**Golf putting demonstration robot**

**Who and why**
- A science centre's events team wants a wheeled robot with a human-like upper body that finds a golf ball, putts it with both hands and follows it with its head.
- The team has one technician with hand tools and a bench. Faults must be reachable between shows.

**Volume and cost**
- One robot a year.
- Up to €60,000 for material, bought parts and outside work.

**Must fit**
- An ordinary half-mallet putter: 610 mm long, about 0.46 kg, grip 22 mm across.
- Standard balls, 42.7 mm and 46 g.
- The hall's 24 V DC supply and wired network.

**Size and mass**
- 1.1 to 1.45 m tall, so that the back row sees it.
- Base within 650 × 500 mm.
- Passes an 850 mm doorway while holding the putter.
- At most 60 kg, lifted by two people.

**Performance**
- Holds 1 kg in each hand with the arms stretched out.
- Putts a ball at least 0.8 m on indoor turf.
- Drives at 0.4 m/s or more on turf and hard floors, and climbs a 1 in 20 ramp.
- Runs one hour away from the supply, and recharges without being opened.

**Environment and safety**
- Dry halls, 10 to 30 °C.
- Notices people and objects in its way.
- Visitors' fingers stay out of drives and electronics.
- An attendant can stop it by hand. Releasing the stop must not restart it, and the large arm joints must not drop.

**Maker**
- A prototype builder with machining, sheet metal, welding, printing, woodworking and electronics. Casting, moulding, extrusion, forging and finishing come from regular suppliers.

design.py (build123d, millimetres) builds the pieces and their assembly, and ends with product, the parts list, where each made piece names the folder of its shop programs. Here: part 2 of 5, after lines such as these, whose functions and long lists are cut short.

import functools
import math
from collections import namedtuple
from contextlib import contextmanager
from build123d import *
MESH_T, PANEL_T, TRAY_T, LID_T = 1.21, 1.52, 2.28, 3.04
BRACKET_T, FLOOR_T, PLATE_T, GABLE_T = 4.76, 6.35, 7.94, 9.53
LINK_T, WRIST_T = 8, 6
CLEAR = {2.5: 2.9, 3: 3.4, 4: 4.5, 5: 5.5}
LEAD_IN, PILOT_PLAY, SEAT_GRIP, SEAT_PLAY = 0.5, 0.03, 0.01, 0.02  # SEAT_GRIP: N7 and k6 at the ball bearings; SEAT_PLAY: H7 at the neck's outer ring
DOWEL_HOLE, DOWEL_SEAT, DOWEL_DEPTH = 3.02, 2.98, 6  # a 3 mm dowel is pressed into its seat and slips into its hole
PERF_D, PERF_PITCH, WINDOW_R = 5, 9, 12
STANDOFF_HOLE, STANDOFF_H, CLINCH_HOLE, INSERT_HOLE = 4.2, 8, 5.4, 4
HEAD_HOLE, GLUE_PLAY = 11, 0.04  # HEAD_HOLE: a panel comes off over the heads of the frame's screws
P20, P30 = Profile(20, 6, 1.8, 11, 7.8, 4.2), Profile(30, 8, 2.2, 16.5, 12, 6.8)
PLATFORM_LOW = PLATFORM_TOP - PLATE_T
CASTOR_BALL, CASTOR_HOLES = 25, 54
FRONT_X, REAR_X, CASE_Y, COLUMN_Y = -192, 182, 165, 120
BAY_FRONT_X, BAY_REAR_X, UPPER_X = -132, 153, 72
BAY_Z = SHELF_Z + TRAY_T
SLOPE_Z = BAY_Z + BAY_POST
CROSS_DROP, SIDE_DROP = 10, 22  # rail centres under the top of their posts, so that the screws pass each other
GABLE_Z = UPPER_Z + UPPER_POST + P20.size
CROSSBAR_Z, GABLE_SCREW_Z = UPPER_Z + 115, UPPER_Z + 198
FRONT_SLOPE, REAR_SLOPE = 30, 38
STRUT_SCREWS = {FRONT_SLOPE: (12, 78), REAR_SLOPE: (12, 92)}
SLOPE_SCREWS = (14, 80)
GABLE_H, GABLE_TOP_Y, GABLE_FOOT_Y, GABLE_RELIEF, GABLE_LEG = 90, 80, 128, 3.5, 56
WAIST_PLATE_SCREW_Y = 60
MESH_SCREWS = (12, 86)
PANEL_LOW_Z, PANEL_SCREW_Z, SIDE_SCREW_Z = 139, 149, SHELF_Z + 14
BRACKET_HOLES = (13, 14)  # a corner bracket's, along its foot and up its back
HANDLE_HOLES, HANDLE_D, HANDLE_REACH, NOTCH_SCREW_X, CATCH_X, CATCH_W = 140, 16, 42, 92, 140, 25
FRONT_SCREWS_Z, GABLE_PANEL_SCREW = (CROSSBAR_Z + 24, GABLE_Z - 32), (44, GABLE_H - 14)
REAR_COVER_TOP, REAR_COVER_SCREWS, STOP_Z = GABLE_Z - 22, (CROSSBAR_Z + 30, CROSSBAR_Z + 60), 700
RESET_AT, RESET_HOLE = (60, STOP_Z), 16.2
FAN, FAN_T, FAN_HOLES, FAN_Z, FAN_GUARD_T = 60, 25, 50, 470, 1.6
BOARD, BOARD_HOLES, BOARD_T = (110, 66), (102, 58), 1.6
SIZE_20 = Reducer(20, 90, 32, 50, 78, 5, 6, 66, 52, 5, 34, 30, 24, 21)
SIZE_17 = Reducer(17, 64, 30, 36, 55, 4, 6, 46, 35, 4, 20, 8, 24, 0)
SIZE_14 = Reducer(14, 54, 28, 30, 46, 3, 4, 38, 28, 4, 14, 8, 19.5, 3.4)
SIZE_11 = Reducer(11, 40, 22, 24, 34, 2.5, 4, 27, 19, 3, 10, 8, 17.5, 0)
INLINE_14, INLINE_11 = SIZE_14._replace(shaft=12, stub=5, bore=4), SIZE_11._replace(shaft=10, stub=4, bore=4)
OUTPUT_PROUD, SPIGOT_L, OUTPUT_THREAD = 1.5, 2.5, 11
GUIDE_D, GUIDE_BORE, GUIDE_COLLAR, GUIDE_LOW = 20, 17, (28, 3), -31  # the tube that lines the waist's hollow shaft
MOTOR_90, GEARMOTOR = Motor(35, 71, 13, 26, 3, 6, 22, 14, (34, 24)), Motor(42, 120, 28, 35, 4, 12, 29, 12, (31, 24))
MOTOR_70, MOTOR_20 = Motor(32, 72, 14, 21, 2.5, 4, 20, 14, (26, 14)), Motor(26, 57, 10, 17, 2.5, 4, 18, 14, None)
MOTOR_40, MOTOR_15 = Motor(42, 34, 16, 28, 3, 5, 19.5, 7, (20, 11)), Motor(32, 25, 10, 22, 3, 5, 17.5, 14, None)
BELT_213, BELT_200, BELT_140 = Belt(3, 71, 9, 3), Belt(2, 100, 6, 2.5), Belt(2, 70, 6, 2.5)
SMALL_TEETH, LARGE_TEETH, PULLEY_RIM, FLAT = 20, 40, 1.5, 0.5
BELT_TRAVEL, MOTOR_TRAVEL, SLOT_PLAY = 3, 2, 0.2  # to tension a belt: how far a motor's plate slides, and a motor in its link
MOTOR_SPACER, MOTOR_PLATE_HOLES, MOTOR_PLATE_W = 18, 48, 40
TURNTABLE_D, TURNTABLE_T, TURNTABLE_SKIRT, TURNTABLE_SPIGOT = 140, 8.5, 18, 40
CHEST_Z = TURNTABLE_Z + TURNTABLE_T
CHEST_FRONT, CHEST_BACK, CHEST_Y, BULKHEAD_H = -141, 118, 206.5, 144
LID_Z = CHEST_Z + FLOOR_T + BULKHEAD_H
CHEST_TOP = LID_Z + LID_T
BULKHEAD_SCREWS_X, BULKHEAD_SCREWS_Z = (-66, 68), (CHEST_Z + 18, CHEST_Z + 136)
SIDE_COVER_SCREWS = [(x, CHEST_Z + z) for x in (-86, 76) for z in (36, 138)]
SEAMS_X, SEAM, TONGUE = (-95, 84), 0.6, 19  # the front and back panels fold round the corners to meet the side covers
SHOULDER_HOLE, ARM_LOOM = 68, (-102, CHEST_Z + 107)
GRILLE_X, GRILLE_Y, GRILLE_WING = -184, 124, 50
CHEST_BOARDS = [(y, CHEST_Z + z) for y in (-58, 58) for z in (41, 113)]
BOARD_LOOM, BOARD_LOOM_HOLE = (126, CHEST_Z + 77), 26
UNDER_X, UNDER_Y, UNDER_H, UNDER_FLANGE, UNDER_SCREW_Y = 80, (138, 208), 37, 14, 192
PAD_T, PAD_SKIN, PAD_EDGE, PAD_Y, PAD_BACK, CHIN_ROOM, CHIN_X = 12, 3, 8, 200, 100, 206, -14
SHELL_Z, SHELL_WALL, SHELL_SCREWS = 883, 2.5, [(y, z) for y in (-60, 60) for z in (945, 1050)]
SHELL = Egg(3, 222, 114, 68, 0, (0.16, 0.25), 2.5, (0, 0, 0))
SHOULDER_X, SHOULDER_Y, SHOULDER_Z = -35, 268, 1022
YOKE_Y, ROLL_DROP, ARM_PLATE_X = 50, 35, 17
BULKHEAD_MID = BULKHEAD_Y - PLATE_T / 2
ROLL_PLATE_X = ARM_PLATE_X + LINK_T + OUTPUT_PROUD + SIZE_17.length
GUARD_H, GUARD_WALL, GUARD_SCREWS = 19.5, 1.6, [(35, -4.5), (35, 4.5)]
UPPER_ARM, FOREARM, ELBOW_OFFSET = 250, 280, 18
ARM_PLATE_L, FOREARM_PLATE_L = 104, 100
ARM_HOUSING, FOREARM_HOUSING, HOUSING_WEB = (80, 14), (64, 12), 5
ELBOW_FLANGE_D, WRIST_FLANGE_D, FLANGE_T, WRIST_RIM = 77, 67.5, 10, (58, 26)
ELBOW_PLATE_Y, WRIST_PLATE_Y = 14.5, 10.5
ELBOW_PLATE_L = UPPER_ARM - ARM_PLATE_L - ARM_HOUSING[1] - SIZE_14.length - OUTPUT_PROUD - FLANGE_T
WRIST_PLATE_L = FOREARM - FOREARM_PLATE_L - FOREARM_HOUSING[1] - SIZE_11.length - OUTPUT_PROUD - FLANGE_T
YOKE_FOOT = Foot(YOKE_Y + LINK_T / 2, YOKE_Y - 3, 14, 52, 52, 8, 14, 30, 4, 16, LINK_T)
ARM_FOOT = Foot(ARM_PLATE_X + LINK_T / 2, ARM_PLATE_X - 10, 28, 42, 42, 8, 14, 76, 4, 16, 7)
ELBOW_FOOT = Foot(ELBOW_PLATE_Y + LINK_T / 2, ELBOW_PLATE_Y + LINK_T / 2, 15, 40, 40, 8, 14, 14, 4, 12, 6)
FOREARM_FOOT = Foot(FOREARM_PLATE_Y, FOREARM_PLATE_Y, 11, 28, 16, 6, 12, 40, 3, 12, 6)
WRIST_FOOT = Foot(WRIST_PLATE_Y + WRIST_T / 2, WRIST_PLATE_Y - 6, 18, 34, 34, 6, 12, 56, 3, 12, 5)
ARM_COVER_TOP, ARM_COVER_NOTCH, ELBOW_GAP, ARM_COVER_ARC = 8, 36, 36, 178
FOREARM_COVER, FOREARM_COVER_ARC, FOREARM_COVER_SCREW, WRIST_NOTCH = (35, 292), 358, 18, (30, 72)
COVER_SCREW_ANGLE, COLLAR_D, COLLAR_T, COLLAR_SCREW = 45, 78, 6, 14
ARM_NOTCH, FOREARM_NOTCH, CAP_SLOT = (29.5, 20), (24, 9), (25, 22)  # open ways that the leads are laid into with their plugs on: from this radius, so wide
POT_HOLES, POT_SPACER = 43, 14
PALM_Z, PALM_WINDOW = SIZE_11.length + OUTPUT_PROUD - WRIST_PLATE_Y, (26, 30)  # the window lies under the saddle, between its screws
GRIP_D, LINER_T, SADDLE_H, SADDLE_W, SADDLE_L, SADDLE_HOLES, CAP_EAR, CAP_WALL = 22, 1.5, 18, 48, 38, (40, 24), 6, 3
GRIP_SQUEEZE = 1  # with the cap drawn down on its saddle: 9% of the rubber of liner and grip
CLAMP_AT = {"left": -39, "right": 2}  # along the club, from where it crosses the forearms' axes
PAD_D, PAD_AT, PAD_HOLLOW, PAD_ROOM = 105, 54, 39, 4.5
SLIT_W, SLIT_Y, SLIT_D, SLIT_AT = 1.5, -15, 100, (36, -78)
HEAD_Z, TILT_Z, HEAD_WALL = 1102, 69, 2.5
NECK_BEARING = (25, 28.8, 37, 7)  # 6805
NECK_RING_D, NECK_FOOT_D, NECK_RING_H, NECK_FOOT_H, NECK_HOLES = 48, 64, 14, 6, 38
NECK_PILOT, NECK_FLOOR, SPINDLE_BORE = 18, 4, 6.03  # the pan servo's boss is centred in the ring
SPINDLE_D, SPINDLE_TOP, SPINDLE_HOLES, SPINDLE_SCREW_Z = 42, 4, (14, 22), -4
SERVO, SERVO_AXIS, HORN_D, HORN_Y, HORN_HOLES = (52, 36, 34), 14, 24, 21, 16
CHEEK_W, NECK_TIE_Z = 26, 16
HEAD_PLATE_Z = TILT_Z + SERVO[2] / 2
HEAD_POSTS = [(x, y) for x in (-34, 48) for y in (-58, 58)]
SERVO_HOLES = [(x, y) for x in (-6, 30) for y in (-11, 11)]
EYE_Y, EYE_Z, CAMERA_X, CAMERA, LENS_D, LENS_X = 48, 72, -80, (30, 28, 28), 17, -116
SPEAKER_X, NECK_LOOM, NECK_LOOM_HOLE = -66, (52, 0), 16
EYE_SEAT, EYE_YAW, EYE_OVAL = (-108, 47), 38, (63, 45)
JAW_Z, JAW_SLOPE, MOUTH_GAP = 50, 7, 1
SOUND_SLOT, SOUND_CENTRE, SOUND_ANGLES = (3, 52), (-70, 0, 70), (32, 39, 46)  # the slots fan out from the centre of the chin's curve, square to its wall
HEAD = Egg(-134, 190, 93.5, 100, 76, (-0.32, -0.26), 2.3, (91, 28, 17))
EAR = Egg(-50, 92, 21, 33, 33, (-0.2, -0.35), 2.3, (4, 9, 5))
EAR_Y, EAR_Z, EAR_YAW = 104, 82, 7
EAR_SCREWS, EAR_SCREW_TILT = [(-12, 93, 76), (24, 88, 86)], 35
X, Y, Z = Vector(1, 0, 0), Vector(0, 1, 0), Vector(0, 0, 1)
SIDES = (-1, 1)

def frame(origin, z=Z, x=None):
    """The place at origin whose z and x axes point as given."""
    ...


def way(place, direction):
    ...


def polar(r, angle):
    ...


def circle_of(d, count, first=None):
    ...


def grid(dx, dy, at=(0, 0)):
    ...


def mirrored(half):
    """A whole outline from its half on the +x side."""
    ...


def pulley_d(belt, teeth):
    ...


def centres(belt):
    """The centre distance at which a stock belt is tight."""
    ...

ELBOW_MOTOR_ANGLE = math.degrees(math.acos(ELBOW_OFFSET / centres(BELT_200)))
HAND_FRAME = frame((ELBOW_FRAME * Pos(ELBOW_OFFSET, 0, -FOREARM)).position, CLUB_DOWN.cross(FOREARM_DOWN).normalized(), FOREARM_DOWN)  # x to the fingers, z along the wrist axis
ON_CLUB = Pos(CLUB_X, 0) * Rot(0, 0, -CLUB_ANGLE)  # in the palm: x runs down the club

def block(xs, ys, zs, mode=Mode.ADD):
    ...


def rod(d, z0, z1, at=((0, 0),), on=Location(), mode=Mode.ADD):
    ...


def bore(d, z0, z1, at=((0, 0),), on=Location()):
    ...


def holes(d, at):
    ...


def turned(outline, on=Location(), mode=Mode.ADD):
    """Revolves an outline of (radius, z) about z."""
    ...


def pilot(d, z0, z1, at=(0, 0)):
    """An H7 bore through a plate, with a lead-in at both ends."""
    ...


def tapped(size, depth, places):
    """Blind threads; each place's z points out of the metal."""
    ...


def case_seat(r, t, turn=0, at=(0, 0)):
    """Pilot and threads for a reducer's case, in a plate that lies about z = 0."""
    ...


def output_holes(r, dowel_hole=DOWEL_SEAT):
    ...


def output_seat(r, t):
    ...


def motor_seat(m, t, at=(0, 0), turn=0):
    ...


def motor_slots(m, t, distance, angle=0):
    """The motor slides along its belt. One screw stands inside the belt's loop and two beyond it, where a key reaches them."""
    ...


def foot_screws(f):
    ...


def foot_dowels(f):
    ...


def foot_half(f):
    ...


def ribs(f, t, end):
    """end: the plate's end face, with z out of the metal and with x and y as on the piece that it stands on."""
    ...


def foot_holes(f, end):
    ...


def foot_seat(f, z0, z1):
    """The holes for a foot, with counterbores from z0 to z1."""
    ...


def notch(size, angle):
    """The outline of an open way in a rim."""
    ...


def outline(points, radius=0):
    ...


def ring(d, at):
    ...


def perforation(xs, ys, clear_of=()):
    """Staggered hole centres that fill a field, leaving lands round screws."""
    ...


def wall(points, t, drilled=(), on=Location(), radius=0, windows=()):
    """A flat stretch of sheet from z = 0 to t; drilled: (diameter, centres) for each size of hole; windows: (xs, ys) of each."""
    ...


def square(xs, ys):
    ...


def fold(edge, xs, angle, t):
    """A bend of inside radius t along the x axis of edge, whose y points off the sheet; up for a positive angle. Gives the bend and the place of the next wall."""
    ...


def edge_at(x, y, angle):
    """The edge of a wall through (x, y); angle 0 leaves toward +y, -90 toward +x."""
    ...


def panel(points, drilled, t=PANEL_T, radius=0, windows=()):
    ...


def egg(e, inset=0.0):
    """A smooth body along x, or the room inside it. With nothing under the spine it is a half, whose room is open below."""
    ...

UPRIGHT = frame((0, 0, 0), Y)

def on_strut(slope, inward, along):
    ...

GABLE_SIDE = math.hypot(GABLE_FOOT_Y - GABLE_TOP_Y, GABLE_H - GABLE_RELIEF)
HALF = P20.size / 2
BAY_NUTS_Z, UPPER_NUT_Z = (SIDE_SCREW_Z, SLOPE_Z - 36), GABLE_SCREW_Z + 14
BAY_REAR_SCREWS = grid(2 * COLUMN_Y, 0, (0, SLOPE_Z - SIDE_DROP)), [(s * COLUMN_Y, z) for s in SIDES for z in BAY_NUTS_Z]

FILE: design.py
def make_bay_rear_panel():
    w = COLUMN_Y + HALF
    return panel(square((-w, w), (BAY_Z + 1, SLOPE_Z)), [(HEAD_HOLE, BAY_REAR_SCREWS[0]), (CLEAR[4], BAY_REAR_SCREWS[1] + grid(FAN_HOLES, FAN_HOLES, (0, FAN_Z))), (PERF_D, [q for q in perforation((-28, 28), (FAN_Z - 28, FAN_Z + 28)) if math.dist(q, (0, FAN_Z)) < 26])])


COLUMN_FRAME_SCREWS = [(x, SLOPE_Z - CROSS_DROP) for x in (BAY_FRONT_X, BAY_REAR_X)] + [(s * UPPER_X, z) for s in SIDES for z in (CROSSBAR_Z, GABLE_SCREW_Z)]
COLUMN_NUT_SCREWS = [(x, z) for x in (BAY_FRONT_X, BAY_REAR_X) for z in BAY_NUTS_Z] + grid(2 * UPPER_X, 0, (0, UPPER_NUT_Z)) + [on_strut(slope, 0, d) for slope in STRUT_SCREWS for d in STRUT_SCREWS[slope]]


def make_column_side_panel():
    def flank(slope, x, k):
        out, low, high = x - k * HALF, STRUT_SCREWS[slope][0] + 9, STRUT_SCREWS[slope][1] - 9
        upper = -k * (UPPER_X + HALF)
        notch = lambda edge, z0, z1: [(edge, z0), (edge + k * 19, z0), (edge + k * 19, z1), (edge, z1)]
        return [(out, BAY_Z), *notch(out, SIDE_SCREW_Z + 9, SLOPE_Z - 44), (out, SLOPE_Z), on_strut(slope, -HALF, low), on_strut(slope, 6, low), on_strut(slope, 6, high), on_strut(slope, -HALF, high),
                (upper, SLOPE_Z + abs(out - upper) / math.tan(math.radians(slope))), *notch(upper, CROSSBAR_Z + 18, GABLE_SCREW_Z - 11), (upper, GABLE_Z - P20.size)]

    return panel(flank(FRONT_SLOPE, BAY_FRONT_X, 1) + flank(REAR_SLOPE, BAY_REAR_X, -1)[::-1], [(HEAD_HOLE, COLUMN_FRAME_SCREWS), (CLEAR[4], COLUMN_NUT_SCREWS)])


def make_slope_panel():
    w, (low, high) = COLUMN_Y + HALF, SLOPE_SCREWS
    return panel(mirrored([(w, -4), (w, low + 9), (w - 14, low + 9), (w - 14, high - 9), (w, high - 9), (w, high + 22)]), [(CLEAR[4], [(s * COLUMN_Y, d) for s in SIDES for d in SLOPE_SCREWS])])


UPPER_PANEL_SCREWS = [(s * COLUMN_Y, z) for s in SIDES for z in FRONT_SCREWS_Z], grid(2 * GABLE_PANEL_SCREW[0], 0, (0, GABLE_Z + GABLE_PANEL_SCREW[1]))


def make_upper_panel():
    w, (low, high) = COLUMN_Y + HALF, FRONT_SCREWS_Z
    slope = lambda z, back=0: (w - back - (w - GABLE_TOP_Y) * z / GABLE_H, GABLE_Z + z)
    half = [(w, CROSSBAR_Z + HALF + 2), (w, low + 9), (w - 14, low + 9), (w - 14, high - 9), (w, high - 9), slope(0), slope(10), slope(10, 14), slope(66, 14), slope(66), slope(GABLE_H)]
    return panel(mirrored(half), [(CLEAR[4], UPPER_PANEL_SCREWS[0] + UPPER_PANEL_SCREWS[1])])


def make_waist_mesh():
    w, (low, high) = UPPER_X + HALF, MESH_SCREWS
    screws = [(s * UPPER_X, d) for s in SIDES for d in MESH_SCREWS]
    return panel(mirrored([(w, 0), (w, low + 8), (w - 15, low + 8), (w - 15, high - 8), (w, high - 8), (w, GABLE_SIDE)]), [(CLEAR[3], screws), (PERF_D, perforation((17 - w, w - 17), (6, GABLE_SIDE - 3), screws))], MESH_T)


def make_rear_cover():
    """Carries the stop and reset buttons. The back's outer face lies on z = 0, with y up; the sides and the top fold forward."""
    t = PANEL_T
    w, low, top, reach = COLUMN_Y + HALF - t, SLOPE_Z + 6, REAR_COVER_TOP - 2 * t, BAY_REAR_X - UPPER_X - t
    z0, z1 = REAR_COVER_SCREWS[0] - 10, REAR_COVER_SCREWS[1] + 10
    with BuildPart() as p:
        bend, lid = fold(edge_at(0, top, 0), (t - w, w - t), 90, t)
        parts = [wall(square((-w, w), (low, top)), t, [(22.3, [(0, STOP_Z)]), (RESET_HOLE, [RESET_AT])]), bend, wall(square((t - w, w - t), (0, reach - 4)), t, on=lid)]  # the holes for the buttons
        for s in SIDES:
            bend, side = fold(edge_at(s * w, 0, -90 * s), (-s * low, -s * (top - t)), 90, t)
            edge = [(low, 0), (low + (reach - 1) / math.tan(math.radians(REAR_SLOPE)), reach - 1), (z0, reach - 1), (z0, reach + 17), (z1, reach + 17), (z1, reach - 1), (top - t, reach - 1), (top - t, 0)]
            parts += [bend, wall([(-s * z, d) for z, d in edge], t, [(CLEAR[4], [(-s * z, reach + HALF) for z in REAR_COVER_SCREWS])], side)]
        add(parts)
    return p.part


# ---- Waist and chest
MOTOR_PLATE_SCREWS = grid(0, MOTOR_PLATE_HOLES, (centres(BELT_213), 0))


def make_waist_plate():
    """x points to the motor, on the robot's right."""
    with BuildPart() as p:
        extrude(outline(square((-GABLE_TOP_Y, GABLE_TOP_Y), (-UPPER_X - HALF, UPPER_X + HALF)), 3), PLATE_T / 2, both=True)
        case_seat(SIZE_20, PLATE_T)
        holes(5, MOTOR_PLATE_SCREWS)
        holes(3, GUARD_SCREWS)
        holes(CLEAR[4], grid(2 * WAIST_PLATE_SCREW_Y, 2 * UPPER_X))
    return p.part


def make_motor_plate():
    with BuildPart() as p:
        with BuildSketch():
            RectangleRounded(MOTOR_PLATE_W, MOTOR_PLATE_HOLES + 18, 8)
            with Locations(*grid(0, MOTOR_PLATE_HOLES)):
                SlotCenterToCenter(BELT_TRAVEL, CLEAR[5], mode=Mode.SUBTRACT)  # belt tension
        extrude(amount=BRACKET_T / 2, both=True)
        motor_seat(MOTOR_90, BRACKET_T)
    return p.part


def eased(points, *corners):
    """An outline of (radius, z) with a lead-in chamfer at the numbered corners."""
    out = []
    for k, q in enumerate(points):
        ends = [Vector(*points[(k + step) % len(points)]) - Vector(*q) for step in SIDES] if k in corners else []
        out += [(q[0] + e.normalized().X * LEAD_IN, q[1] + e.normalized().Y * LEAD_IN) for e in ends] or [q]
    return out


def spigot_r(d):
    return (d - PILOT_PLAY) / 2


TURNTABLE_BORE = SIZE_20.spigot + 0.06  # E7 on the reducer's spigot, so that pilot and dowel go in together
TURNTABLE = eased([(TURNTABLE_BORE / 2, 0), (TURNTABLE_D / 2 - 5, 0), (TURNTABLE_D / 2 - 5, -TURNTABLE_SKIRT), (TURNTABLE_D / 2, -TURNTABLE_SKIRT), (TURNTABLE_D / 2, TURNTABLE_T),
                   (spigot_r(TURNTABLE_SPIGOT), TURNTABLE_T), (spigot_r(TURNTABLE_SPIGOT), TURNTABLE_T + 4), (GUIDE_D / 2, TURNTABLE_T + 4),
                   (GUIDE_D / 2, SPIGOT_L + GUIDE_COLLAR[1]), (TURNTABLE_BORE / 2, SPIGOT_L + GUIDE_COLLAR[1])], 0, 2, 3, 4, 6, 7)
GUIDE_SEAT = SIZE_20.length + OUTPUT_PROUD + SPIGOT_L  # its collar is caught between the reducer's output and the turntable
GUIDE_TUBE = eased([(GUIDE_BORE / 2, GUIDE_LOW), (GUIDE_D / 2, GUIDE_LOW), (GUIDE_D / 2, GUIDE_SEAT - 16), (spigot_r(SIZE_20.bore), GUIDE_SEAT - 15), (spigot_r(SIZE_20.bore), GUIDE_SEAT), (GUIDE_COLLAR[0] / 2, GUIDE_SEAT),
                    (GUIDE_COLLAR[0] / 2, GUIDE_SEAT + GUIDE_COLLAR[1]), (GUIDE_BORE / 2, GUIDE_SEAT + GUIDE_COLLAR[1])], 0, 1, 6, 7)


def make_guide_tube():
    """Turns with the chest, and keeps the loom off the reducer's fast shaft."""
    with BuildPart() as p:
        turned(GUIDE_TUBE)
    return p.part


def make_turntable():
    with BuildPart() as p:
        turned(TURNTABLE)
        output_holes(SIZE_20)
        holes(23, circle_of(98, 8))  # take out weight
    return p.part


CHEST_OUTLINE = square((CHEST_FRONT, CHEST_BACK), (-CHEST_Y, CHEST_Y))
BULKHEAD_SCREWS = [(x, s * BULKHEAD_MID) for x in BULKHEAD_SCREWS_X for s in SIDES]
UNDER_SCREW_X = UNDER_X + UNDER_FLANGE / 2 + 2
UNDER_SCREWS = grid(2 * UNDER_SCREW_X, 2 * UNDER_SCREW_Y)


def make_chest_floor():
    with BuildPart() as p:
        with BuildSketch():
            add(outline(CHEST_OUTLINE, 2))
            with Locations(*grid(0, 2 * 122)):
                RectangleRounded(140, 76, 15, mode=Mode.SUBTRACT)  # air for the shoulder motors
        extrude(amount=FLOOR_T)
        pilot(TURNTABLE_SPIGOT, 0, FLOOR_T)
        output_holes(SIZE_20, DOWEL_HOLE)
        holes(CLEAR[4], BULKHEAD_SCREWS)
        holes(3, UNDER_SCREWS)
    return p.part


def make_shoulder_bulkhead():
    """In the chest's x and z, about its middle plane."""
    low = CHEST_Z + FLOOR_T
    with BuildPart() as p:
        with BuildSketch():
            add(outline(square((CHEST_FRONT, CHEST_BACK), (low, LID_Z))))
            with Locations((-4, low + 29)):
                RectangleRounded(90, 34, 10, mode=Mode.SUBTRACT)
            with Locations((ARM_LOOM[0], low + 82), (82, low + 82)):
                RectangleRounded(42, 72, 10, mode=Mode.SUBTRACT)
        extrude(amount=PLATE_T / 2, both=True)
        case_seat(SIZE_17, PLATE_T, at=(SHOULDER_X, SHOULDER_Z))
        holes(5, [(SHOULDER_X + x, SHOULDER_Z + y) for x, y in MOTOR_PLATE_SCREWS])
        holes(3, SIDE_COVER_SCREWS + [(SHOULDER_X + x, SHOULDER_Z + y) for x, y in GUARD_SCREWS])
        tapped(4, 10, [frame((x, z, 0), out) for x in BULKHEAD_SCREWS_X for z, out in ((low, -Y), (LID_Z, Y))])
        tapped(4, 8, [frame((x, z, 0), out) for z in BULKHEAD_SCREWS_Z for x, out in ((CHEST_FRONT, -X), (CHEST_BACK, X))])
    return p.part


def make_chest_lid():
    return panel(CHEST_OUTLINE, [(CLEAR[4], BULKHEAD_SCREWS), (CLEAR[3], grid(NECK_HOLES, NECK_HOLES)), (20, [(0, 0)]), (NECK_LOOM_HOLE, [NECK_LOOM]), (84, grid(0, 224, (-65, 0)) + grid(0, 224, (42, 0)))], LID_T, 2)


def side_seam(back):
    """The side cover's front edge, from the top down: a tongue carries the arm's grommet."""
    x, reach = SEAMS_X[0] - back, TONGUE + back
    return [(x, CHEST_TOP), (x, ARM_LOOM[1] + reach), (ARM_LOOM[0] - reach, ARM_LOOM[1] + reach), (ARM_LOOM[0] - reach, ARM_LOOM[1] - reach), (x, ARM_LOOM[1] - reach), (x, CHEST_Z)]


def make_chest_side_cover():
    return panel([*side_seam(0), (SEAMS_X[1], CHEST_Z), (SEAMS_X[1], CHEST_TOP)], [(CLEAR[3], SIDE_COVER_SCREWS), (SHOULDER_HOLE, [(SHOULDER_X, SHOULDER_Z)]), (BOARD_LOOM_HOLE, [ARM_LOOM])])


CHEST_PANEL_SCREWS = [(s * BULKHEAD_MID, z) for s in SIDES for z in BULKHEAD_SCREWS_Z]


def chest_panel(face_x, seam, *more):
    """The inner face lies on z = 0, with y up; the wings fold back to the seam."""
    t = PANEL_T
    w = CHEST_Y + 0.1 - t
    edge = [(CHEST_Z, 0), (CHEST_TOP, 0), *[(z, abs(x - face_x) - t) for x, z in seam]]
    with BuildPart() as p:
        parts = [wall(square((-w, w), (CHEST_Z, CHEST_TOP)), t, [(CLEAR[4], CHEST_PANEL_SCREWS), *more])]
        for s in SIDES:
            bend, wing = fold(edge_at(s * w, 0, -90 * s), (-s * CHEST_Z, -s * CHEST_TOP), -90, t)
            parts += [bend, wall([(-s * z, d) for z, d in edge], t, on=wing)]
        add(parts)
    return p.part


BOARD_LOOMS = grid(2 * BOARD_LOOM[0], 0, (0, BOARD_LOOM[1]))


def make_chest_front_panel():
    return chest_panel(CHEST_FRONT, side_seam(SEAM), (STANDOFF_HOLE, [q for at in CHEST_BOARDS for q in grid(*BOARD_HOLES, at)]), (BOARD_LOOM_HOLE, BOARD_LOOMS))


def make_chest_back_panel():
    return chest_panel(CHEST_BACK, [(SEAMS_X[1] + SEAM, z) for z in (CHEST_TOP, CHEST_Z)])


def make_chest_grille():
    """The front's outer face lies on z = 0, with y up; the wings fold back to two lugs each, and the bottom folds back under the boards."""
    t, angle = MESH_T, math.radians(GRILLE_WING)
    h = CHEST_TOP - CHEST_Z
    wing = (CHEST_FRONT - PANEL_T - t - GRILLE_X - 3 * t * (1 - math.cos(angle))) / math.sin(angle)
    hole = BULKHEAD_MID - GRILLE_Y - wing * math.cos(angle) - 3 * t * math.sin(angle)
    screws = [(y, z - CHEST_Z) for y, z in SHELL_SCREWS]
    with BuildPart() as p:
        parts = [wall(square((-GRILLE_Y, GRILLE_Y), (0, h)), t, [(CLEAR[3], screws), (PERF_D, perforation((3 - GRILLE_Y, GRILLE_Y - 3), (2, h - 2), screws))])]
        w, depth = GRILLE_Y - t, CHEST_FRONT - GRILLE_X - 2 * t
        bend, base = fold(edge_at(0, 0, 180), (-w, w), 90, t)
        parts += [bend, wall(mirrored([(w, 0), (w + depth / math.tan(angle), depth)]), t, [(PERF_D, perforation((3 - w, w - 3), (2, depth - 2)))], base)]
        for s in SIDES:
            bend, side = fold(edge_at(s * GRILLE_Y, h / 2, -90 * s), (-h / 2, h / 2), GRILLE_WING, t)
            parts += [bend, wall(square((-h / 2, h / 2), (0, wing)), t, [(PERF_D, [(x, y) for y, x in perforation((3, wing - 3), (2 - h / 2, h / 2 - 2))])], side)]
            for z in BULKHEAD_SCREWS_Z:
                x = s * (h / 2 - z + CHEST_Z)
                bend, lug = fold(side * Pos(0, wing), (x - 6, x + 6), -GRILLE_WING, t)
                parts += [bend, wall(square((x - 6, x + 6), (0, hole + 6)), t, [(CLEAR[4], [(x, hole)])], lug)]
        add(parts)
    return p.part


def make_under_tray():
    """Guards the air opening under each shoulder. Its underside lies on z = 0, with y outward."""
    t = MESH_T
    w, rise, (y0, y1) = UNDER_X - 2 * t, UNDER_H - 4 * t, UNDER_Y
    y1 -= 2 * t
    with BuildPart() as p:
        bend, end = fold(edge_at(0, y1, 0), (t - w, w - t), 90, t)
        parts = [wall(square((-w, w), (y0, y1)), t, [(PERF_D, perforation((3 - w, w - 3), (y0 + 2, y1 - 3)))]), bend, wall(square((t - w, w - t), (0, rise + t)), t, [(PERF_D, perforation((3 - w, w - 3), (3, rise - 1)))], end)]
        for s in SIDES:
            xs, top = sorted((-s * y0, -s * (y1 - t))), sorted((-s * (y0 - 12), -s * (y1 - t)))
            bend, side = fold(edge_at(s * w, 0, -90 * s), xs, 90, t)
            turn, flange = fold(side * Pos(0, rise), top, -90, t)
            parts += [bend, wall([(xs[0], 0), (xs[1], 0), (top[1], rise), (top[0], rise)], t, [(PERF_D, perforation((xs[0] + 2, xs[1] - 2), (3, rise - 3)))], side), turn,
                      wall(square(top, (0, UNDER_FLANGE)), t, [(CLEAR[3], [(-s * UNDER_SCREW_Y, UNDER_SCREW_X - UNDER_X - t)])], flange)]
        add(parts)
    return p.part


PAD_HOLLOWS = ((130, 76), grid(0, 296, (20, 0))), ((60, 54), grid(0, 262, (-88, 0))), ((44, 210), [(-150, 0)])


def make_top_pad():
    with BuildPart() as p:
        extrude(outline([(x, y) for y, x in mirrored([(GRILLE_Y + 4, GRILLE_X + 2), (PAD_Y - 38, CHEST_FRONT + 2), (PAD_Y, CHEST_FRONT + 70), (PAD_Y, PAD_BACK)])], 25), PAD_T)
        fillet(p.edges().group_by(Axis.Z)[-1], PAD_EDGE)
        with BuildSketch():
            for size, at in PAD_HOLLOWS:
                with Locations(*at):
                    RectangleRounded(*size, 15)
        extrude(amount=PAD_T - PAD_SKIN, mode=Mode.SUBTRACT)  # hollow underneath
        holes(CHIN_ROOM, [(CHIN_X, 0)])  # room for the chin when the head looks down
        holes(9, BULKHEAD_SCREWS)  # the lid comes off with the pad on it
    return p.part


SHELL_BASE = frame((0, 0, 0), polar(1, 45), Z)  # the shell stands across the diagonal of the powder bed
SHELL_POSTS = [(z - SHELL_Z, y) for y, z in SHELL_SCREWS]


def make_chest_shell():
    with BuildPart() as p:
        rod(10, 0, 80, SHELL_POSTS, SHELL_BASE)
        add(SHELL_BASE * egg(SHELL, SHELL_WALL / 2), mode=Mode.INTERSECT)
        add(SHELL_BASE * (egg(SHELL) - egg(SHELL, SHELL_WALL)))
        bore(INSERT_HOLE, 0, 8, SHELL_POSTS, SHELL_BASE)
    return p.part


# ---- Arms. The link plates lie about z = 0, so that each serves left and right.
def tangent(at, r, side, centre=(0, 0)):
    """Where a line from at touches a circle; side picks one of the two."""
    dx, dy = at[0] - centre[0], at[1] - centre[1]
    x, y = polar(r, math.degrees(math.atan2(dy, dx) + side * math.acos(r / math.hypot(dx, dy))))
    return centre[0] + x, centre[1] + y


def make_shoulder_yoke():
    half, r = foot_half(YOKE_FOOT), 26
    end, knee = frame((ROLL_PLATE_X, 0, YOKE_FOOT.plate), X, -Z), ROLL_PLATE_X - YOKE_FOOT.length
    with BuildPart() as p:
        with BuildSketch():
            Circle(r)
            add(outline([tangent((knee, -half), r, -1), (knee, -half), (ROLL_PLATE_X, -half), (ROLL_PLATE_X, half), (knee, half), tangent((knee, half), r, 1)]))
        extrude(amount=LINK_T / 2, both=True)
        ribs(YOKE_FOOT, LINK_T, end)
        output_seat(SIZE_17, LINK_T)
        foot_holes(YOKE_FOOT, end)
    return p.part


def on_roll_plate(points):
    return [(ROLL_DROP + up, y) for y, up in points]


def make_roll_plate():
    """x points up to the motor, y toward the chest."""
    motor, big, small = (centres(BELT_213), 0), SIZE_17.d / 2, 19
    low, high = on_roll_plate(grid(0, 2 * foot_half(YOKE_FOOT), (YOKE_Y + LINK_T, 0)))
    lean = -math.degrees(math.acos((big - small) / motor[0]))
    with BuildPart() as p:
        with BuildSketch():
            Circle(big)
            with Locations(motor):
                Circle(small)
            add(outline([polar(big, lean), (motor[0] + polar(small, lean)[0], polar(small, lean)[1]), tangent(high, small, -1, motor), high, low, tangent(low, big, 1)]))
        extrude(amount=LINK_T / 2, both=True)
        case_seat(SIZE_17, LINK_T)
        motor_slots(MOTOR_90, LINK_T, motor[0])
        holes(CLEAR[YOKE_FOOT.screw], on_roll_plate(foot_screws(YOKE_FOOT)))
        holes(DOWEL_HOLE, on_roll_plate(foot_dowels(YOKE_FOOT)))
        holes(3, GUARD_SCREWS)
    return p.part


def belt_loop(belt, grow):
    """Round both pulleys' pitch circles, and grow outside them."""
    big, small = pulley_d(belt, LARGE_TEETH) / 2 + grow, pulley_d(belt, SMALL_TEETH) / 2 + grow
    lean = math.degrees(math.acos((big - small) / centres(belt)))
    a, b = polar(big, lean), (centres(belt) + polar(small, lean)[0], polar(small, lean)[1])
    return Wire([Edge.make_line(a, b), Edge.make_three_point_arc(b, (centres(belt) + small, 0), (b[0], -b[1])), Edge.make_line((b[0], -b[1]), (a[0], -a[1])), Edge.make_three_point_arc((a[0], -a[1]), (-big, 0), a)])


def make_belt_guard():
    with BuildPart() as p:
        extrude(Face(belt_loop(BELT_213, 7 + GUARD_WALL)), GUARD_H, dir=Z)
        fillet(p.edges().group_by(Axis.Z)[-1], 2.5)
        extrude(Face(belt_loop(BELT_213, 7)), GUARD_H - 2, dir=Z, mode=Mode.SUBTRACT)
        rod(7.5, 0, GUARD_H - 1, GUARD_SCREWS)
        holes(CLEAR[3], GUARD_SCREWS)
    return p.part


def make_belt_shroud():
    """A guard that ends short of the motor plate, so that it goes on after the belt."""
    with BuildPart() as p:
        add(make_belt_guard())
        block((centres(BELT_213) - (MOTOR_PLATE_W + BELT_TRAVEL) / 2, 100), (-40, 40), (0, GUARD_H), Mode.SUBTRACT)
        holes(GUIDE_D + 2, [(0, 0)])  # passes the waist's guide tube
    return p.part


def make_arm_plate():
    r, end = foot_half(ARM_FOOT), frame((-ARM_PLATE_L, 0, ARM_FOOT.plate), -X, -Z)
    with BuildPart() as p:
        with BuildSketch():
            Circle(r)
            add(outline(square((-ARM_PLATE_L, 0), (-r, r))))
            with Locations((-62, 0)):
                SlotOverall(66, 28, mode=Mode.SUBTRACT)
        extrude(amount=LINK_T / 2, both=True)
        ribs(ARM_FOOT, LINK_T, end)
        output_seat(SIZE_17, LINK_T)
        foot_holes(ARM_FOOT, end)
    return p.part


def housing_outline(size, r, m):
    """The motor sits on z = 0, the reducer on the far face."""
    return eased([(m.boss / 2, 0), (size[0] / 2, 0), (size[0] / 2, size[1]), (r.pilot / 2, size[1]), (r.pilot / 2, HOUSING_WEB), (m.boss / 2, HOUSING_WEB)], 0, 1, 2, 3)


ARM_HOUSING_OUTLINE, FOREARM_HOUSING_OUTLINE = housing_outline(ARM_HOUSING, INLINE_14, MOTOR_70), housing_outline(FOREARM_HOUSING, INLINE_11, MOTOR_20)
NOTCHES = {"Arm housing": [notch(ARM_NOTCH, 180)], "Elbow flange": [notch(ARM_NOTCH, 90 * s) for s in SIDES], "Forearm housing": [notch(FOREARM_NOTCH, 0)], "Wrist flange": [notch(FOREARM_NOTCH, 180)]}


def radial(d, z, angles):
    """Places on a cylinder, each with z pointing outward."""
    return [frame((*polar(d / 2, a), z), polar(1, a), Z) for a in angles]


COVER_ANGLES = [k * 90 + COVER_SCREW_ANGLE for k in range(4)]


def housing_holes(size, r, m, foot):
    holes(CLEAR[m.screw], circle_of(m.circle, 3, 0))
    holes(r.screw, circle_of(r.circle, r.count, 0))
    foot_seat(foot, foot.seat, size[1])


def cable_ways(piece, depth):
    for way_in in NOTCHES[piece]:
        extrude(way_in, depth, dir=Z, mode=Mode.SUBTRACT)


def make_arm_housing():
    with BuildPart() as p:
        turned(ARM_HOUSING_OUTLINE)
        housing_holes(ARM_HOUSING, INLINE_14, MOTOR_70, ARM_FOOT)
        cable_ways("Arm housing", ARM_HOUSING[1])
        tapped(3, 6, radial(ARM_HOUSING[0], ARM_HOUSING[1] / 2, COVER_ANGLES))
    return p.part


def make_forearm_housing():
    with BuildPart() as p:
        turned(FOREARM_HOUSING_OUTLINE)
        housing_holes(FOREARM_HOUSING, INLINE_11, MOTOR_20, FOREARM_FOOT)
        cable_ways("Forearm housing", FOREARM_HOUSING[1])
    return p.part


ELBOW_FLANGE = eased([(SIZE_14.spigot / 2, 0), (ELBOW_FLANGE_D / 2, 0), (ELBOW_FLANGE_D / 2, FLANGE_T), (SIZE_14.spigot / 2, FLANGE_T)], 0, 1, 2, 3)
WRIST_FLANGE = eased([(SIZE_11.spigot / 2, 0), (WRIST_FLANGE_D / 2, 0), (WRIST_FLANGE_D / 2, WRIST_RIM[1]), (WRIST_RIM[0] / 2, WRIST_RIM[1]), (WRIST_RIM[0] / 2, FLANGE_T), (SIZE_11.spigot / 2, FLANGE_T)], 0, 1, 2, 3)


def make_elbow_flange():
    with BuildPart() as p:
        turned(ELBOW_FLANGE)
        output_holes(SIZE_14)
        foot_seat(ELBOW_FOOT, 0, FLANGE_T - ELBOW_FOOT.seat)
        cable_ways("Elbow flange", FLANGE_T)
    return p.part


def make_wrist_flange():
    with BuildPart() as p:
        turned(WRIST_FLANGE)
        output_holes(SIZE_11)
        foot_seat(WRIST_FOOT, 0, FLANGE_T - WRIST_FOOT.seat)
        cable_ways("Wrist flange", WRIST_RIM[1])
        for place in radial(WRIST_FLANGE_D, FOREARM_COVER_SCREW, COVER_ANGLES):
            bore(3, -6, 0, on=place)
    return p.part


COLLAR_SCREWS = grid(2 * COLLAR_SCREW, 0, (ELBOW_OFFSET, ELBOW_GAP + COLLAR_T / 2))
POT_SCREWS = circle_of(POT_HOLES, 2, ELBOW_MOTOR_ANGLE + 90)

def make_elbow_plate():
    """About the elbow's axis, which stands forward of the arm's; y runs up the arm."""
    r, front, back = SIZE_14.d / 2, ELBOW_OFFSET - foot_half(ELBOW_FOOT), ELBOW_OFFSET + foot_half(ELBOW_FOOT)
    end = frame((ELBOW_OFFSET, ELBOW_PLATE_L, ELBOW_FOOT.plate), Y, -Z)
    with BuildPart() as p:
        with BuildSketch() as s:
            Circle(r)
            add(outline([(front, 0), tangent((back, ELBOW_GAP), r, -1), (back, ELBOW_GAP), (back, ELBOW_PLATE_L), (front, ELBOW_PLATE_L)]))
            fillet(s.vertices().sort_by_distance((front, r))[0], 6)
        extrude(amount=LINK_T / 2, both=True)
        ribs(ELBOW_FOOT, LINK_T, end)
        for k in SIDES:
            bore(MOTOR_40.d + MOTOR_TRAVEL + 1, k * LINK_T / 2, k * ELBOW_FOOT.rows, [polar(centres(BELT_200), ELBOW_MOTOR_ANGLE)])  # the ribs make way for the motor
        case_seat(SIZE_14, LINK_T, ELBOW_MOTOR_ANGLE)
        motor_slots(MOTOR_40, LINK_T, centres(BELT_200), ELBOW_MOTOR_ANGLE)
        holes(3, POT_SCREWS)
        holes(CLEAR[3], COLLAR_SCREWS)
        foot_holes(ELBOW_FOOT, end)
    return p.part


def make_elbow_collar():
    with BuildPart() as p:
        with BuildSketch():
            Circle(COLLAR_D / 2)
            add(outline(square((-COLLAR_D, COLLAR_D), (ELBOW_PLATE_Y, COLLAR_D))), mode=Mode.SUBTRACT)
            with Locations((-4, -16)):
                SlotOverall(54, 24, mode=Mode.SUBTRACT)  # the forearm's cables come out here
        extrude(amount=COLLAR_T / 2, both=True)
        tapped(3, 9, [frame((s * COLLAR_SCREW, ELBOW_PLATE_Y, 0), Y) for s in SIDES])
    return p.part


def make_left_elbow_guard():
    """About the elbow's axis, with y up the arm; the potentiometer stands on z = 0 and the elbow plate lies on the far face."""
    loop = lambda grow: Rot(0, 0, ELBOW_MOTOR_ANGLE) * Face(belt_loop(BELT_200, grow))
    with BuildPart() as p:
        rod(COLLAR_D, ELBOW_GAP - 3, ELBOW_GAP - 1, on=frame((ELBOW_OFFSET, 0, ELBOW_PLATE_Y + LINK_T + POT_SPACER), Y))  # the ledge under the arm cover
        extrude(loop(3 + GUARD_WALL), POT_SPACER, dir=Z)
        with BuildSketch():
            SlotOverall(POT_HOLES + 8, 10, ELBOW_MOTOR_ANGLE + 90)
        extrude(amount=POT_SPACER)
        block((-COLLAR_D, COLLAR_D), (-COLLAR_D, ELBOW_GAP - 1), (0, POT_SPACER), Mode.INTERSECT)
        extrude(Pos(0, 0, GUARD_WALL) * loop(3), POT_SPACER, dir=Z, mode=Mode.SUBTRACT)
        holes(CLEAR[3], POT_SCREWS)
        holes(5, [(0, 0)])  # passes the potentiometer's shaft
    return p.part


def make_right_elbow_guard():
    return mirror(make_left_elbow_guard(), Plane.XZ)


def make_forearm_plate():
    r, front, back = 20, ELBOW_OFFSET - foot_half(FOREARM_FOOT), ELBOW_OFFSET + foot_half(FOREARM_FOOT)
    end = frame((ELBOW_OFFSET, -FOREARM_PLATE_L, -FOREARM_FOOT.plate), -Y, Z)
    with BuildPart() as p:
        with BuildSketch() as s:
            Circle(r)
            add(outline([(front, 0), (front, -FOREARM_PLATE_L), (back, -FOREARM_PLATE_L), (back, -30), tangent((back, -30), r, 1)]))
            fillet(s.vertices().sort_by_distance((front, -r))[0], 6)
            with Locations((ELBOW_OFFSET, -55)):
                SlotOverall(56, 16, 90, mode=Mode.SUBTRACT)
        extrude(amount=LINK_T / 2, both=True)
        ribs(FOREARM_FOOT, LINK_T, end)
        output_seat(SIZE_14, LINK_T)
        foot_holes(FOREARM_FOOT, end)
    return p.part


def make_wrist_plate():
    r, end = foot_half(WRIST_FOOT), frame((WRIST_PLATE_L, 0, WRIST_FOOT.plate), X, -Z)
    with BuildPart() as p:
        with BuildSketch():
            Circle(r)
            add(outline(square((0, WRIST_PLATE_L), (-r, r))))
            with Locations((92, 0)):
                SlotOverall(64, 22, mode=Mode.SUBTRACT)
        extrude(amount=WRIST_T / 2, both=True)
        ribs(WRIST_FOOT, WRIST_T, end)
        case_seat(SIZE_11, WRIST_T)
        motor_slots(MOTOR_15, WRIST_T, centres(BELT_140))
        foot_holes(WRIST_FOOT, end)
    return p.part


def rolled(bore_d, t, arc, z0, z1):
    """Sheet rolled about z, its middle on +x."""
    section = Face(Wire.make_polygon([(r, 0, z) for r, z in square((bore_d / 2, bore_d / 2 + t), (z0, z1))]))
    return Rot(0, 0, -arc / 2) * Solid.revolve(section, arc, Axis.Z)


def arm_cover(top):
    with BuildPart() as p:
        add(rolled(ARM_HOUSING[0], MESH_T, ARM_COVER_ARC, ELBOW_GAP - UPPER_ARM, top))
        for place in radial(ARM_HOUSING[0], -ARM_PLATE_L - ARM_HOUSING[1] / 2, (-COVER_SCREW_ANGLE, COVER_SCREW_ANGLE)):
            bore(CLEAR[3], -1, 2, on=place)
    return p.part


def make_front_arm_cover():
    return arm_cover(ARM_COVER_TOP)


def make_rear_arm_cover():
    return arm_cover(-ARM_COVER_NOTCH)


def make_arm_cap():
    with BuildPart() as p:
        rod(ARM_HOUSING[0] - 0.2, ARM_COVER_TOP - 8, ARM_COVER_TOP)
        bore(ARM_HOUSING[0] - 5, ARM_COVER_TOP - 8, ARM_COVER_TOP - 2.5)
        block((-ARM_HOUSING[0], 4 - ARM_PLATE_X), (-50, 50), (-20, 20), Mode.SUBTRACT)
        add(wall(square((-ARM_HOUSING[0], CAP_SLOT[0] + CAP_SLOT[1] / 2), (-CAP_SLOT[1] / 2, CAP_SLOT[1] / 2)), 2 * ARM_COVER_TOP, radius=8), mode=Mode.SUBTRACT)
    return p.part


FOREARM_COVER_BORE = WRIST_FLANGE_D + 0.1


def make_forearm_cover():
    """z runs down the forearm from the elbow; the seam and the notch for the palm lie at -x."""
    with BuildPart() as p:
        add(rolled(FOREARM_COVER_BORE, MESH_T, FOREARM_COVER_ARC, *FOREARM_COVER))
        add(Rot(0, 0, 180) * rolled(FOREARM_COVER_BORE - 2, 4, 2 * WRIST_NOTCH[1], FOREARM_COVER[1] - WRIST_NOTCH[0], FOREARM_COVER[1] + 1), mode=Mode.SUBTRACT)
        for place in radial(FOREARM_COVER_BORE, FOREARM - WRIST_PLATE_L - FLANGE_T + FOREARM_COVER_SCREW, COVER_ANGLES):
            bore(CLEAR[3], -1, 2, on=place)
    return p.part


def palm_outline(along):
    """From the wrist's axis to a foot across the club."""
    foot = ON_CLUB * Pos(along, 0)
    corners = [tuple((foot * Pos(*q)).position)[:2] for q in square((-SADDLE_L / 2, SADDLE_L / 2), (-SADDLE_W / 2, SADDLE_W / 2))]
    r = SIZE_11.out_d / 2 + 1
    return Face(ring(2 * r, (0, 0))) + outline([tangent(corners[1], r, -1), *corners[1:], corners[0], tangent(corners[0], r, 1)])


def palm(along):
    with BuildPart() as p:
        with BuildSketch() as s:
            add(palm_outline(along))
            for k in (0, 1):
                corner = (ON_CLUB * Pos(along + (k - 0.5) * SADDLE_L, -SADDLE_W / 2)).position
                fillet(s.vertices().sort_by_distance(corner)[0], 4)
        extrude(amount=LINK_T / 2, both=True)
        output_seat(SIZE_11, LINK_T)
        holes(4, [ON_CLUB * Pos(*q) for q in grid(*SADDLE_HOLES[::-1], (along, 0))])
        window = outline(square(*[(-v / 2, v / 2) for v in PALM_WINDOW]), 7)
        extrude(ON_CLUB * Pos(along, 0) * window, LINK_T, both=True, mode=Mode.SUBTRACT)
    return p.part


def make_left_palm():
    return palm(CLAMP_AT["left"])


def make_right_palm():
    return palm(CLAMP_AT["right"])


LINER_BORE = GRIP_D - GRIP_SQUEEZE


def make_grip_saddle():
    """z along the club, y from the palm to the club."""
    with BuildPart() as p:
        with BuildSketch():
            add(outline(square((-SADDLE_W / 2, SADDLE_W / 2), (-SADDLE_H, 0))))
            Circle(LINER_BORE / 2 + LINER_T, mode=Mode.SUBTRACT)
        extrude(amount=SADDLE_L / 2, both=True)
        bore(CLEAR[4], -SADDLE_H, 0, grid(*SADDLE_HOLES), UPRIGHT)
    return p.part


def make_grip_cap():
    with BuildPart() as p:
        with BuildSketch() as s:
            Circle(LINER_BORE / 2 + LINER_T + CAP_WALL)
            add(outline(square((-SADDLE_W / 2, SADDLE_W / 2), (0, CAP_EAR))))
            fillet([v for v in s.vertices() if abs(v.Y - CAP_EAR) < 0.01 and abs(v.X) < SADDLE_W / 2 - 1], 4.2)
            add(outline(square((-SADDLE_W, SADDLE_W), (-SADDLE_H, 0))), mode=Mode.SUBTRACT)
            Circle(LINER_BORE / 2 + LINER_T, mode=Mode.SUBTRACT)
        extrude(amount=SADDLE_L / 2, both=True)
        bore(CLEAR[4], 0, SADDLE_H, grid(*SADDLE_HOLES), UPRIGHT)
    return p.part


LINER_ARC = 170


def make_grip_liner():
    with BuildPart() as p:
        add(rolled(LINER_BORE, LINER_T, LINER_ARC, -SADDLE_L / 2, SADDLE_L / 2))
    return p.part


def pad_flat():
    """The chest's middle plane, where the pads meet, as the left hand sees it."""
    inside = HAND_FRAME.inverse()
    return Plane((inside * Pos(0, -0.2, 0)).position, z_dir=way(inside, Y))


def pad_pockets(along):
    """The floors of the club's way and of the palm's bed."""
    return [ON_CLUB * Pos(0, 0, 2) * outline(square((-PAD_D, PAD_D / 2), (-SADDLE_W / 2 - 3, PAD_D / 2)), 10), Pos(0, 0, PALM_Z) * Face(palm_outline(along).face().outer_wire().offset_2d(PAD_ROOM))]


def hand_pad(along):
    """For the left hand, in its frame."""
    floors = pad_pockets(along)
    with BuildPart() as p:
        with Locations(Pos(PAD_AT, 0) * Rot(0, 0, 180)):
            Sphere(PAD_D / 2)
        for floor in floors:
            extrude(floor, PAD_D, dir=Z, mode=Mode.SUBTRACT)
        bore(SLIT_D, -SLIT_Y, -SLIT_Y + SLIT_W, [SLIT_AT], Rot(90, 0, 0))  # the slit by which it opens
        with Locations(Rot(0, 0, 180)):
            Sphere(PAD_HOLLOW, mode=Mode.SUBTRACT)  # turns about the forearm's end
        split(bisect_by=pad_flat(), keep=Keep.BOTTOM)
    return p.part


def make_left_hand_pad():
    return hand_pad(CLAMP_AT["left"])


def make_right_hand_pad():
    return mirror(hand_pad(CLAMP_AT["right"]), Plane.XZ)


# ---- Neck and head
NECK_BORE_R, JOURNAL_R = (NECK_BEARING[2] + SEAT_PLAY) / 2, (NECK_BEARING[0] + SEAT_GRIP) / 2
NECK_RING = eased([(NECK_PILOT / 2, 0), (NECK_FOOT_D / 2, 0), (NECK_FOOT_D / 2, NECK_FOOT_H), (NECK_RING_D / 2, NECK_FOOT_H), (NECK_RING_D / 2, NECK_RING_H), (NECK_BORE_R, NECK_RING_H),
                   (NECK_BORE_R, NECK_RING_H - NECK_BEARING[3]), (NECK_BEARING[2] / 2 - 2, NECK_RING_H - NECK_BEARING[3]), (NECK_BEARING[2] / 2 - 2, NECK_FLOOR), (NECK_PILOT / 2, NECK_FLOOR)], 0, 1, 2, 4, 5)
NECK_SEAT = CHEST_TOP + NECK_RING_H - HEAD_Z
SPINDLE = eased([(SPINDLE_BORE / 2, NECK_SEAT - 9), (JOURNAL_R, NECK_SEAT - 9), (JOURNAL_R, NECK_SEAT), (14, NECK_SEAT), (14, NECK_SEAT + 1), (SPINDLE_D / 2, NECK_SEAT + 1), (SPINDLE_D / 2, SPINDLE_TOP), (SPINDLE_BORE / 2, SPINDLE_TOP)], 0, 1, 5, 6)


def make_neck_ring():
    with BuildPart() as p:
        turned(NECK_RING)
        holes(3, grid(NECK_HOLES, NECK_HOLES))
    return p.part


def make_neck_spindle():
    with BuildPart() as p:
        turned(SPINDLE)
        tapped(4, 8, [Pos(x, y, SPINDLE_TOP) for x, y in grid(*SPINDLE_HOLES)])
        bore(4, 0, SPINDLE_D, on=frame((0, 0, SPINDLE_SCREW_Z), X))
    return p.part


def make_neck_cheek():
    t, xs = TRAY_T, (-CHEEK_W / 2, CHEEK_W / 2)
    rise = TILT_Z - SPINDLE_TOP - 2 * t
    with BuildPart() as p:
        bend, arm = fold(edge_at(0, HORN_Y - t, 0), xs, 90, t)
        add([wall(square(xs, (4, HORN_Y - t)), t, [(CLEAR[4], [q for q in grid(*SPINDLE_HOLES) if q[1] > 0])]), bend,
             wall(mirrored([(CHEEK_W / 2, 0), (CHEEK_W / 2, rise + 6), (CHEEK_W / 2 - 6, rise + 12)]), t, [(CLEAR[3], grid(HORN_HOLES, 0, (0, rise))), (CLEAR[3], grid(10, 0, (0, rise + NECK_TIE_Z - TILT_Z)))], arm)])  # the lower pair takes the loom's tie
    return p.part


CAMERA_SCREWS = [q for s in SIDES for q in grid(CAMERA[0] - 12, 0, (CAMERA_X + CAMERA[0] / 2, s * EYE_Y))]
SPEAKER_SCREWS = grid(0, 24, (SPEAKER_X, 0))


def make_head_plate():
    return panel([(x, y) for y, x in mirrored([(54, CAMERA_X), (64, -50), (64, 55)])], [(CLEAR[3], HEAD_POSTS + SERVO_HOLES + CAMERA_SCREWS + SPEAKER_SCREWS), (44, grid(0, 78, (8, 0)))], LID_T, 5)


def mouth(rise=0):
    """The plane on which the white shell ends; it climbs toward the back."""
    return Plane(Pos(0, 0, JAW_Z + rise) * Rot(0, -JAW_SLOPE, 0))


def eye_seat(s):
    """The floor of an eye's recess, with z looking out."""
    return frame((EYE_SEAT[0], s * EYE_SEAT[1], EYE_Z), polar(1, 180 - s * EYE_YAW), polar(1, 90 - s * EYE_YAW))


def eye_oval(s, grow, z0, z1):
    w, h = EYE_OVAL[0] + 2 * grow, EYE_OVAL[1] + 2 * grow
    return eye_seat(s) * Solid.extrude(Pos(0, 0, z0) * outline(square((-w / 2, w / 2), (-h / 2, h / 2)), h / 2 - 1), (0, 0, z1 - z0))


def lens_axis(s):
    return frame((LENS_X, s * EYE_Y, EYE_Z), -X)


def ear_bosses(s):
    return [frame((x, s * y, z), (0, *polar(-1, 90 - s * (90 - EAR_SCREW_TILT)))) for x, y, z in EAR_SCREWS]


def make_head_shell():
    with BuildPart() as p:
        rod(10, HEAD_PLATE_Z + LID_T, 220, HEAD_POSTS)
        for s in SIDES:
            add(eye_oval(s, 2, -2, 40))
            for place in ear_bosses(s):
                rod(10, -20, 0, on=place)
        add(egg(HEAD, HEAD_WALL / 2), mode=Mode.INTERSECT)
        add(egg(HEAD) - egg(HEAD, HEAD_WALL))
        split(bisect_by=mouth(), keep=Keep.TOP)
        bore(INSERT_HOLE, HEAD_PLATE_Z, HEAD_PLATE_Z + LID_T + 9, HEAD_POSTS)
        for s in SIDES:
            add(eye_oval(s, 0.1, 0, 50), mode=Mode.SUBTRACT)
            bore(LENS_D + 2, -45, 20, on=lens_axis(s))
            for place in ear_bosses(s):
                bore(CLEAR[3], -20, 0, on=place)
    return p.part


def make_jaw():
    with BuildPart() as p:
        rod(11, -10, HEAD_PLATE_Z, HEAD_POSTS)
        add(egg(HEAD, HEAD_WALL), mode=Mode.INTERSECT)
        add((egg(HEAD, MOUTH_GAP) - egg(HEAD, MOUTH_GAP + HEAD_WALL)).split(mouth(-MOUTH_GAP), Keep.BOTTOM))
        bore(6.5, -10, HEAD_PLATE_Z - 5, HEAD_POSTS)
        holes(CLEAR[3], HEAD_POSTS)
        add(wall(square((-68, 150), (-33, 33)), 90, on=Pos(0, 0, -5), radius=20), mode=Mode.SUBTRACT)  # the neck's way
        for s in SIDES:
            add(eye_oval(s, 3, -3, 50), mode=Mode.SUBTRACT)
        with Locations(*[Pos(SOUND_CENTRE) * Rot(0, angle, 0) for angle in SOUND_ANGLES]):
            Box(*SOUND_SLOT, SOUND_CENTRE[2], align=(Align.CENTER, Align.CENTER, Align.MAX), mode=Mode.SUBTRACT)
    return p.part


def make_left_eye():
    with BuildPart() as p:
        add(eye_oval(-1, 0, 0, 50))
        add(egg(HEAD), mode=Mode.INTERSECT)
        turned([(0, -40), (LENS_D / 2 + 1, -40), (LENS_D / 2 + 1, -8), (17, -2), (19, 30), (0, 30)], lens_axis(-1), Mode.SUBTRACT)
    return p.part


def make_right_eye():
    return mirror(make_left_eye(), Plane.XZ)


def make_left_ear():
    with BuildPart() as p:
        add(Pos(0, -EAR_Y, EAR_Z) * Rot(0, 0, EAR_YAW) * egg(EAR))
        add(egg(HEAD, -0.15), mode=Mode.SUBTRACT)
        for place in ear_bosses(-1):
            bore(2.4, -16, 0, on=place)
    return p.part


def make_right_ear():
    return mirror(make_left_ear(), Plane.XZ)


# ---- Circuit boards, bare
def bare_board():
    return panel(square((-BOARD[0] / 2, BOARD[0] / 2), (-BOARD[1] / 2, BOARD[1] / 2)), [(3.2, grid(*BOARD_HOLES))], BOARD_T)


def make_driver_board():
    return bare_board()


def make_power_board():
    return bare_board()


# ---- Bought parts, to their catalogue sizes
HEADS = {"ISO4762": {2.5: (4.5, 2.5, 2), 3: (5.5, 3, 2.5), 4: (7, 4, 3), 5: (8.5, 5, 4)}, "ISO7380": {3: (5.7, 1.65, 2), 4: (7.6, 2.2, 2.5), 5: (9.5, 2.75, 3)}}
SCREW_KINDS = {"Cap": "ISO4762", "Button": "ISO7380", "Set": "ISO4026"}


def socket(af, z0, z1):
    extrude(Pos(0, 0, z0) * outline(circle_of(af / math.cos(math.pi / 6), 6)), z1 - z0, dir=Z, mode=Mode.SUBTRACT)


def screw(kind, d, length):
    tip = [(0, -length), (0.38 * d, -length), (d / 2, 0.12 * d - length), (d / 2, 0)]
    with BuildPart() as p:
        if kind == "Set":
            turned(tip + [(0, 0)])
            socket(d / 2, -0.4 * d, 0)
        else:
            across, high, af = HEADS[SCREW_KINDS[kind]][d]
            crown = [(across / 2, 0.9 * high), (0.45 * across, high)] if kind == "Cap" else [(across / 2, 0.15 * high), (0.45 * across, 0.4 * high), (0.35 * across, 0.75 * high), (0.21 * across, high)]
            turned(tip + [(across / 2, 0), *crown, (0, high)])
            socket(af, 0.45 * high, high)
    return p.part


def make_ear_screw():
    with BuildPart() as p:
        turned([(0, -13), (0.3, -13), (1.45, -10.7), (1.45, 0), (2.75, 0), (2.75, 1.4), (1.8, 2.4), (0, 2.4)])
    return p.part


def sleeve(outside, inside, z0, z1):
    with BuildPart() as p:
        rod(outside, z0, z1)
        if inside:
            bore(inside, z0, z1)
    return p.part


def inner_ring(bore_d, inner, outside, width):
    return sleeve(inner, bore_d, 0, width)


def outer_ring(bore_d, inner, outside, width):
    with BuildPart() as p:
        turned([(inner / 2 + 0.05, 0.3), (outside / 2 - 2, 0.3), (outside / 2 - 2, 0), (outside / 2, 0), (outside / 2, width), (outside / 2 - 2, width), (outside / 2 - 2, width - 0.3), (inner / 2 + 0.05, width - 0.3)])
    return p.part


def dowel(d, length):
    with BuildPart() as p:
        turned([(0, 0), (d / 2 - 0.3, 0), (d / 2, 0.3), (d / 2, length - 0.3), (d / 2 - 0.3, length), (0, length)])
    return p.part


def grommet(hole, t):
    with BuildPart() as p:
        turned([(hole / 2 + r, z) for r, z in ((-hole / 12, -2), (hole / 15, -2), (hole / 15, 0), (0, 0), (0, t), (2.5, t), (2.5, t + 2), (-hole / 12, t + 2))])
    return p.part


def make_clinch_nut():
    with BuildPart() as p:
        turned([(2, -0.9), (CLINCH_HOLE / 2, -0.9), (CLINCH_HOLE / 2, 0), (3.95, 0), (3.95, 2), (2, 2)])
    return p.part


def slot_nut(s, thread):
    """z = 0 is the profile's face, and x runs along the slot. A sprung ball bears on the slot's floor, and keeps the nut where it is set."""
    floor, wide = s.core / 2 - s.size / 2 + 0.4, s.cavity / 2 - 0.3
    with BuildPart() as p:
        extrude(Plane.YZ * outline(mirrored([(s.slot / 2 - 0.4, floor), (wide, -s.lip - 1.5), (wide, -s.lip), (s.slot / 2 - 0.1, -s.lip), (s.slot / 2 - 0.1, -0.6)])), 5, both=True)
        turned([(0, floor - 0.4), (0.4, floor - 0.4), (0.9, floor), (0, floor)], Pos(3.8, 0))  # the ball's crown
        holes(thread, [(0, 0)])
    return p.part


def make_corner_bracket():
    """Stands on z = 0, against a post at x = 0."""
    with BuildPart() as p:
        extrude(Plane.XZ * outline([(0, 0), (22, 0), (22, 3), (3, 22), (0, 22)]), 9, both=True)
        block((3, 30), (-6.5, 6.5), (3, 30), Mode.SUBTRACT)
        holes(CLEAR[5], [(BRACKET_HOLES[0], 0)])
        bore(CLEAR[4], 0, 3, on=frame((0, 0, BRACKET_HOLES[1]), X))
    return p.part


def make_handle():
    with BuildPart() as p:
        with BuildLine(Plane.XZ) as path:
            FilletPolyline(*[(k * HANDLE_HOLES / 2, z) for k, z in ((-1, 0), (-1, HANDLE_REACH), (1, HANDLE_REACH), (1, 0))], radius=22)
        sweep(Face(ring(HANDLE_D, (-HANDLE_HOLES / 2, 0))), path.line)
        bore(5, 0, 14, grid(HANDLE_HOLES, 0))
        for k in SIDES:
            bore(6, -2, 1, on=frame((k * (HANDLE_HOLES + HANDLE_D) / 2, 0, 8), X * k))  # the sunk pins of its threaded inserts
    return p.part


CASTOR_DROP = PLATFORM_LOW - CASTOR_BALL / 2


def make_castor_body():
    with BuildPart() as p:
        with BuildSketch():
            SlotOverall(CASTOR_HOLES + 14, 30)
        extrude(amount=-4)
        turned([(0, 0), (21, 0), (21, -48), (16, -56), (15, -CASTOR_DROP - 4), (0, -CASTOR_DROP - 4)])
        with Locations((0, 0, -CASTOR_DROP)):
            Sphere(CASTOR_BALL / 2 + 0.05, mode=Mode.SUBTRACT)
        holes(CLEAR[5], grid(CASTOR_HOLES, 0))
    return p.part
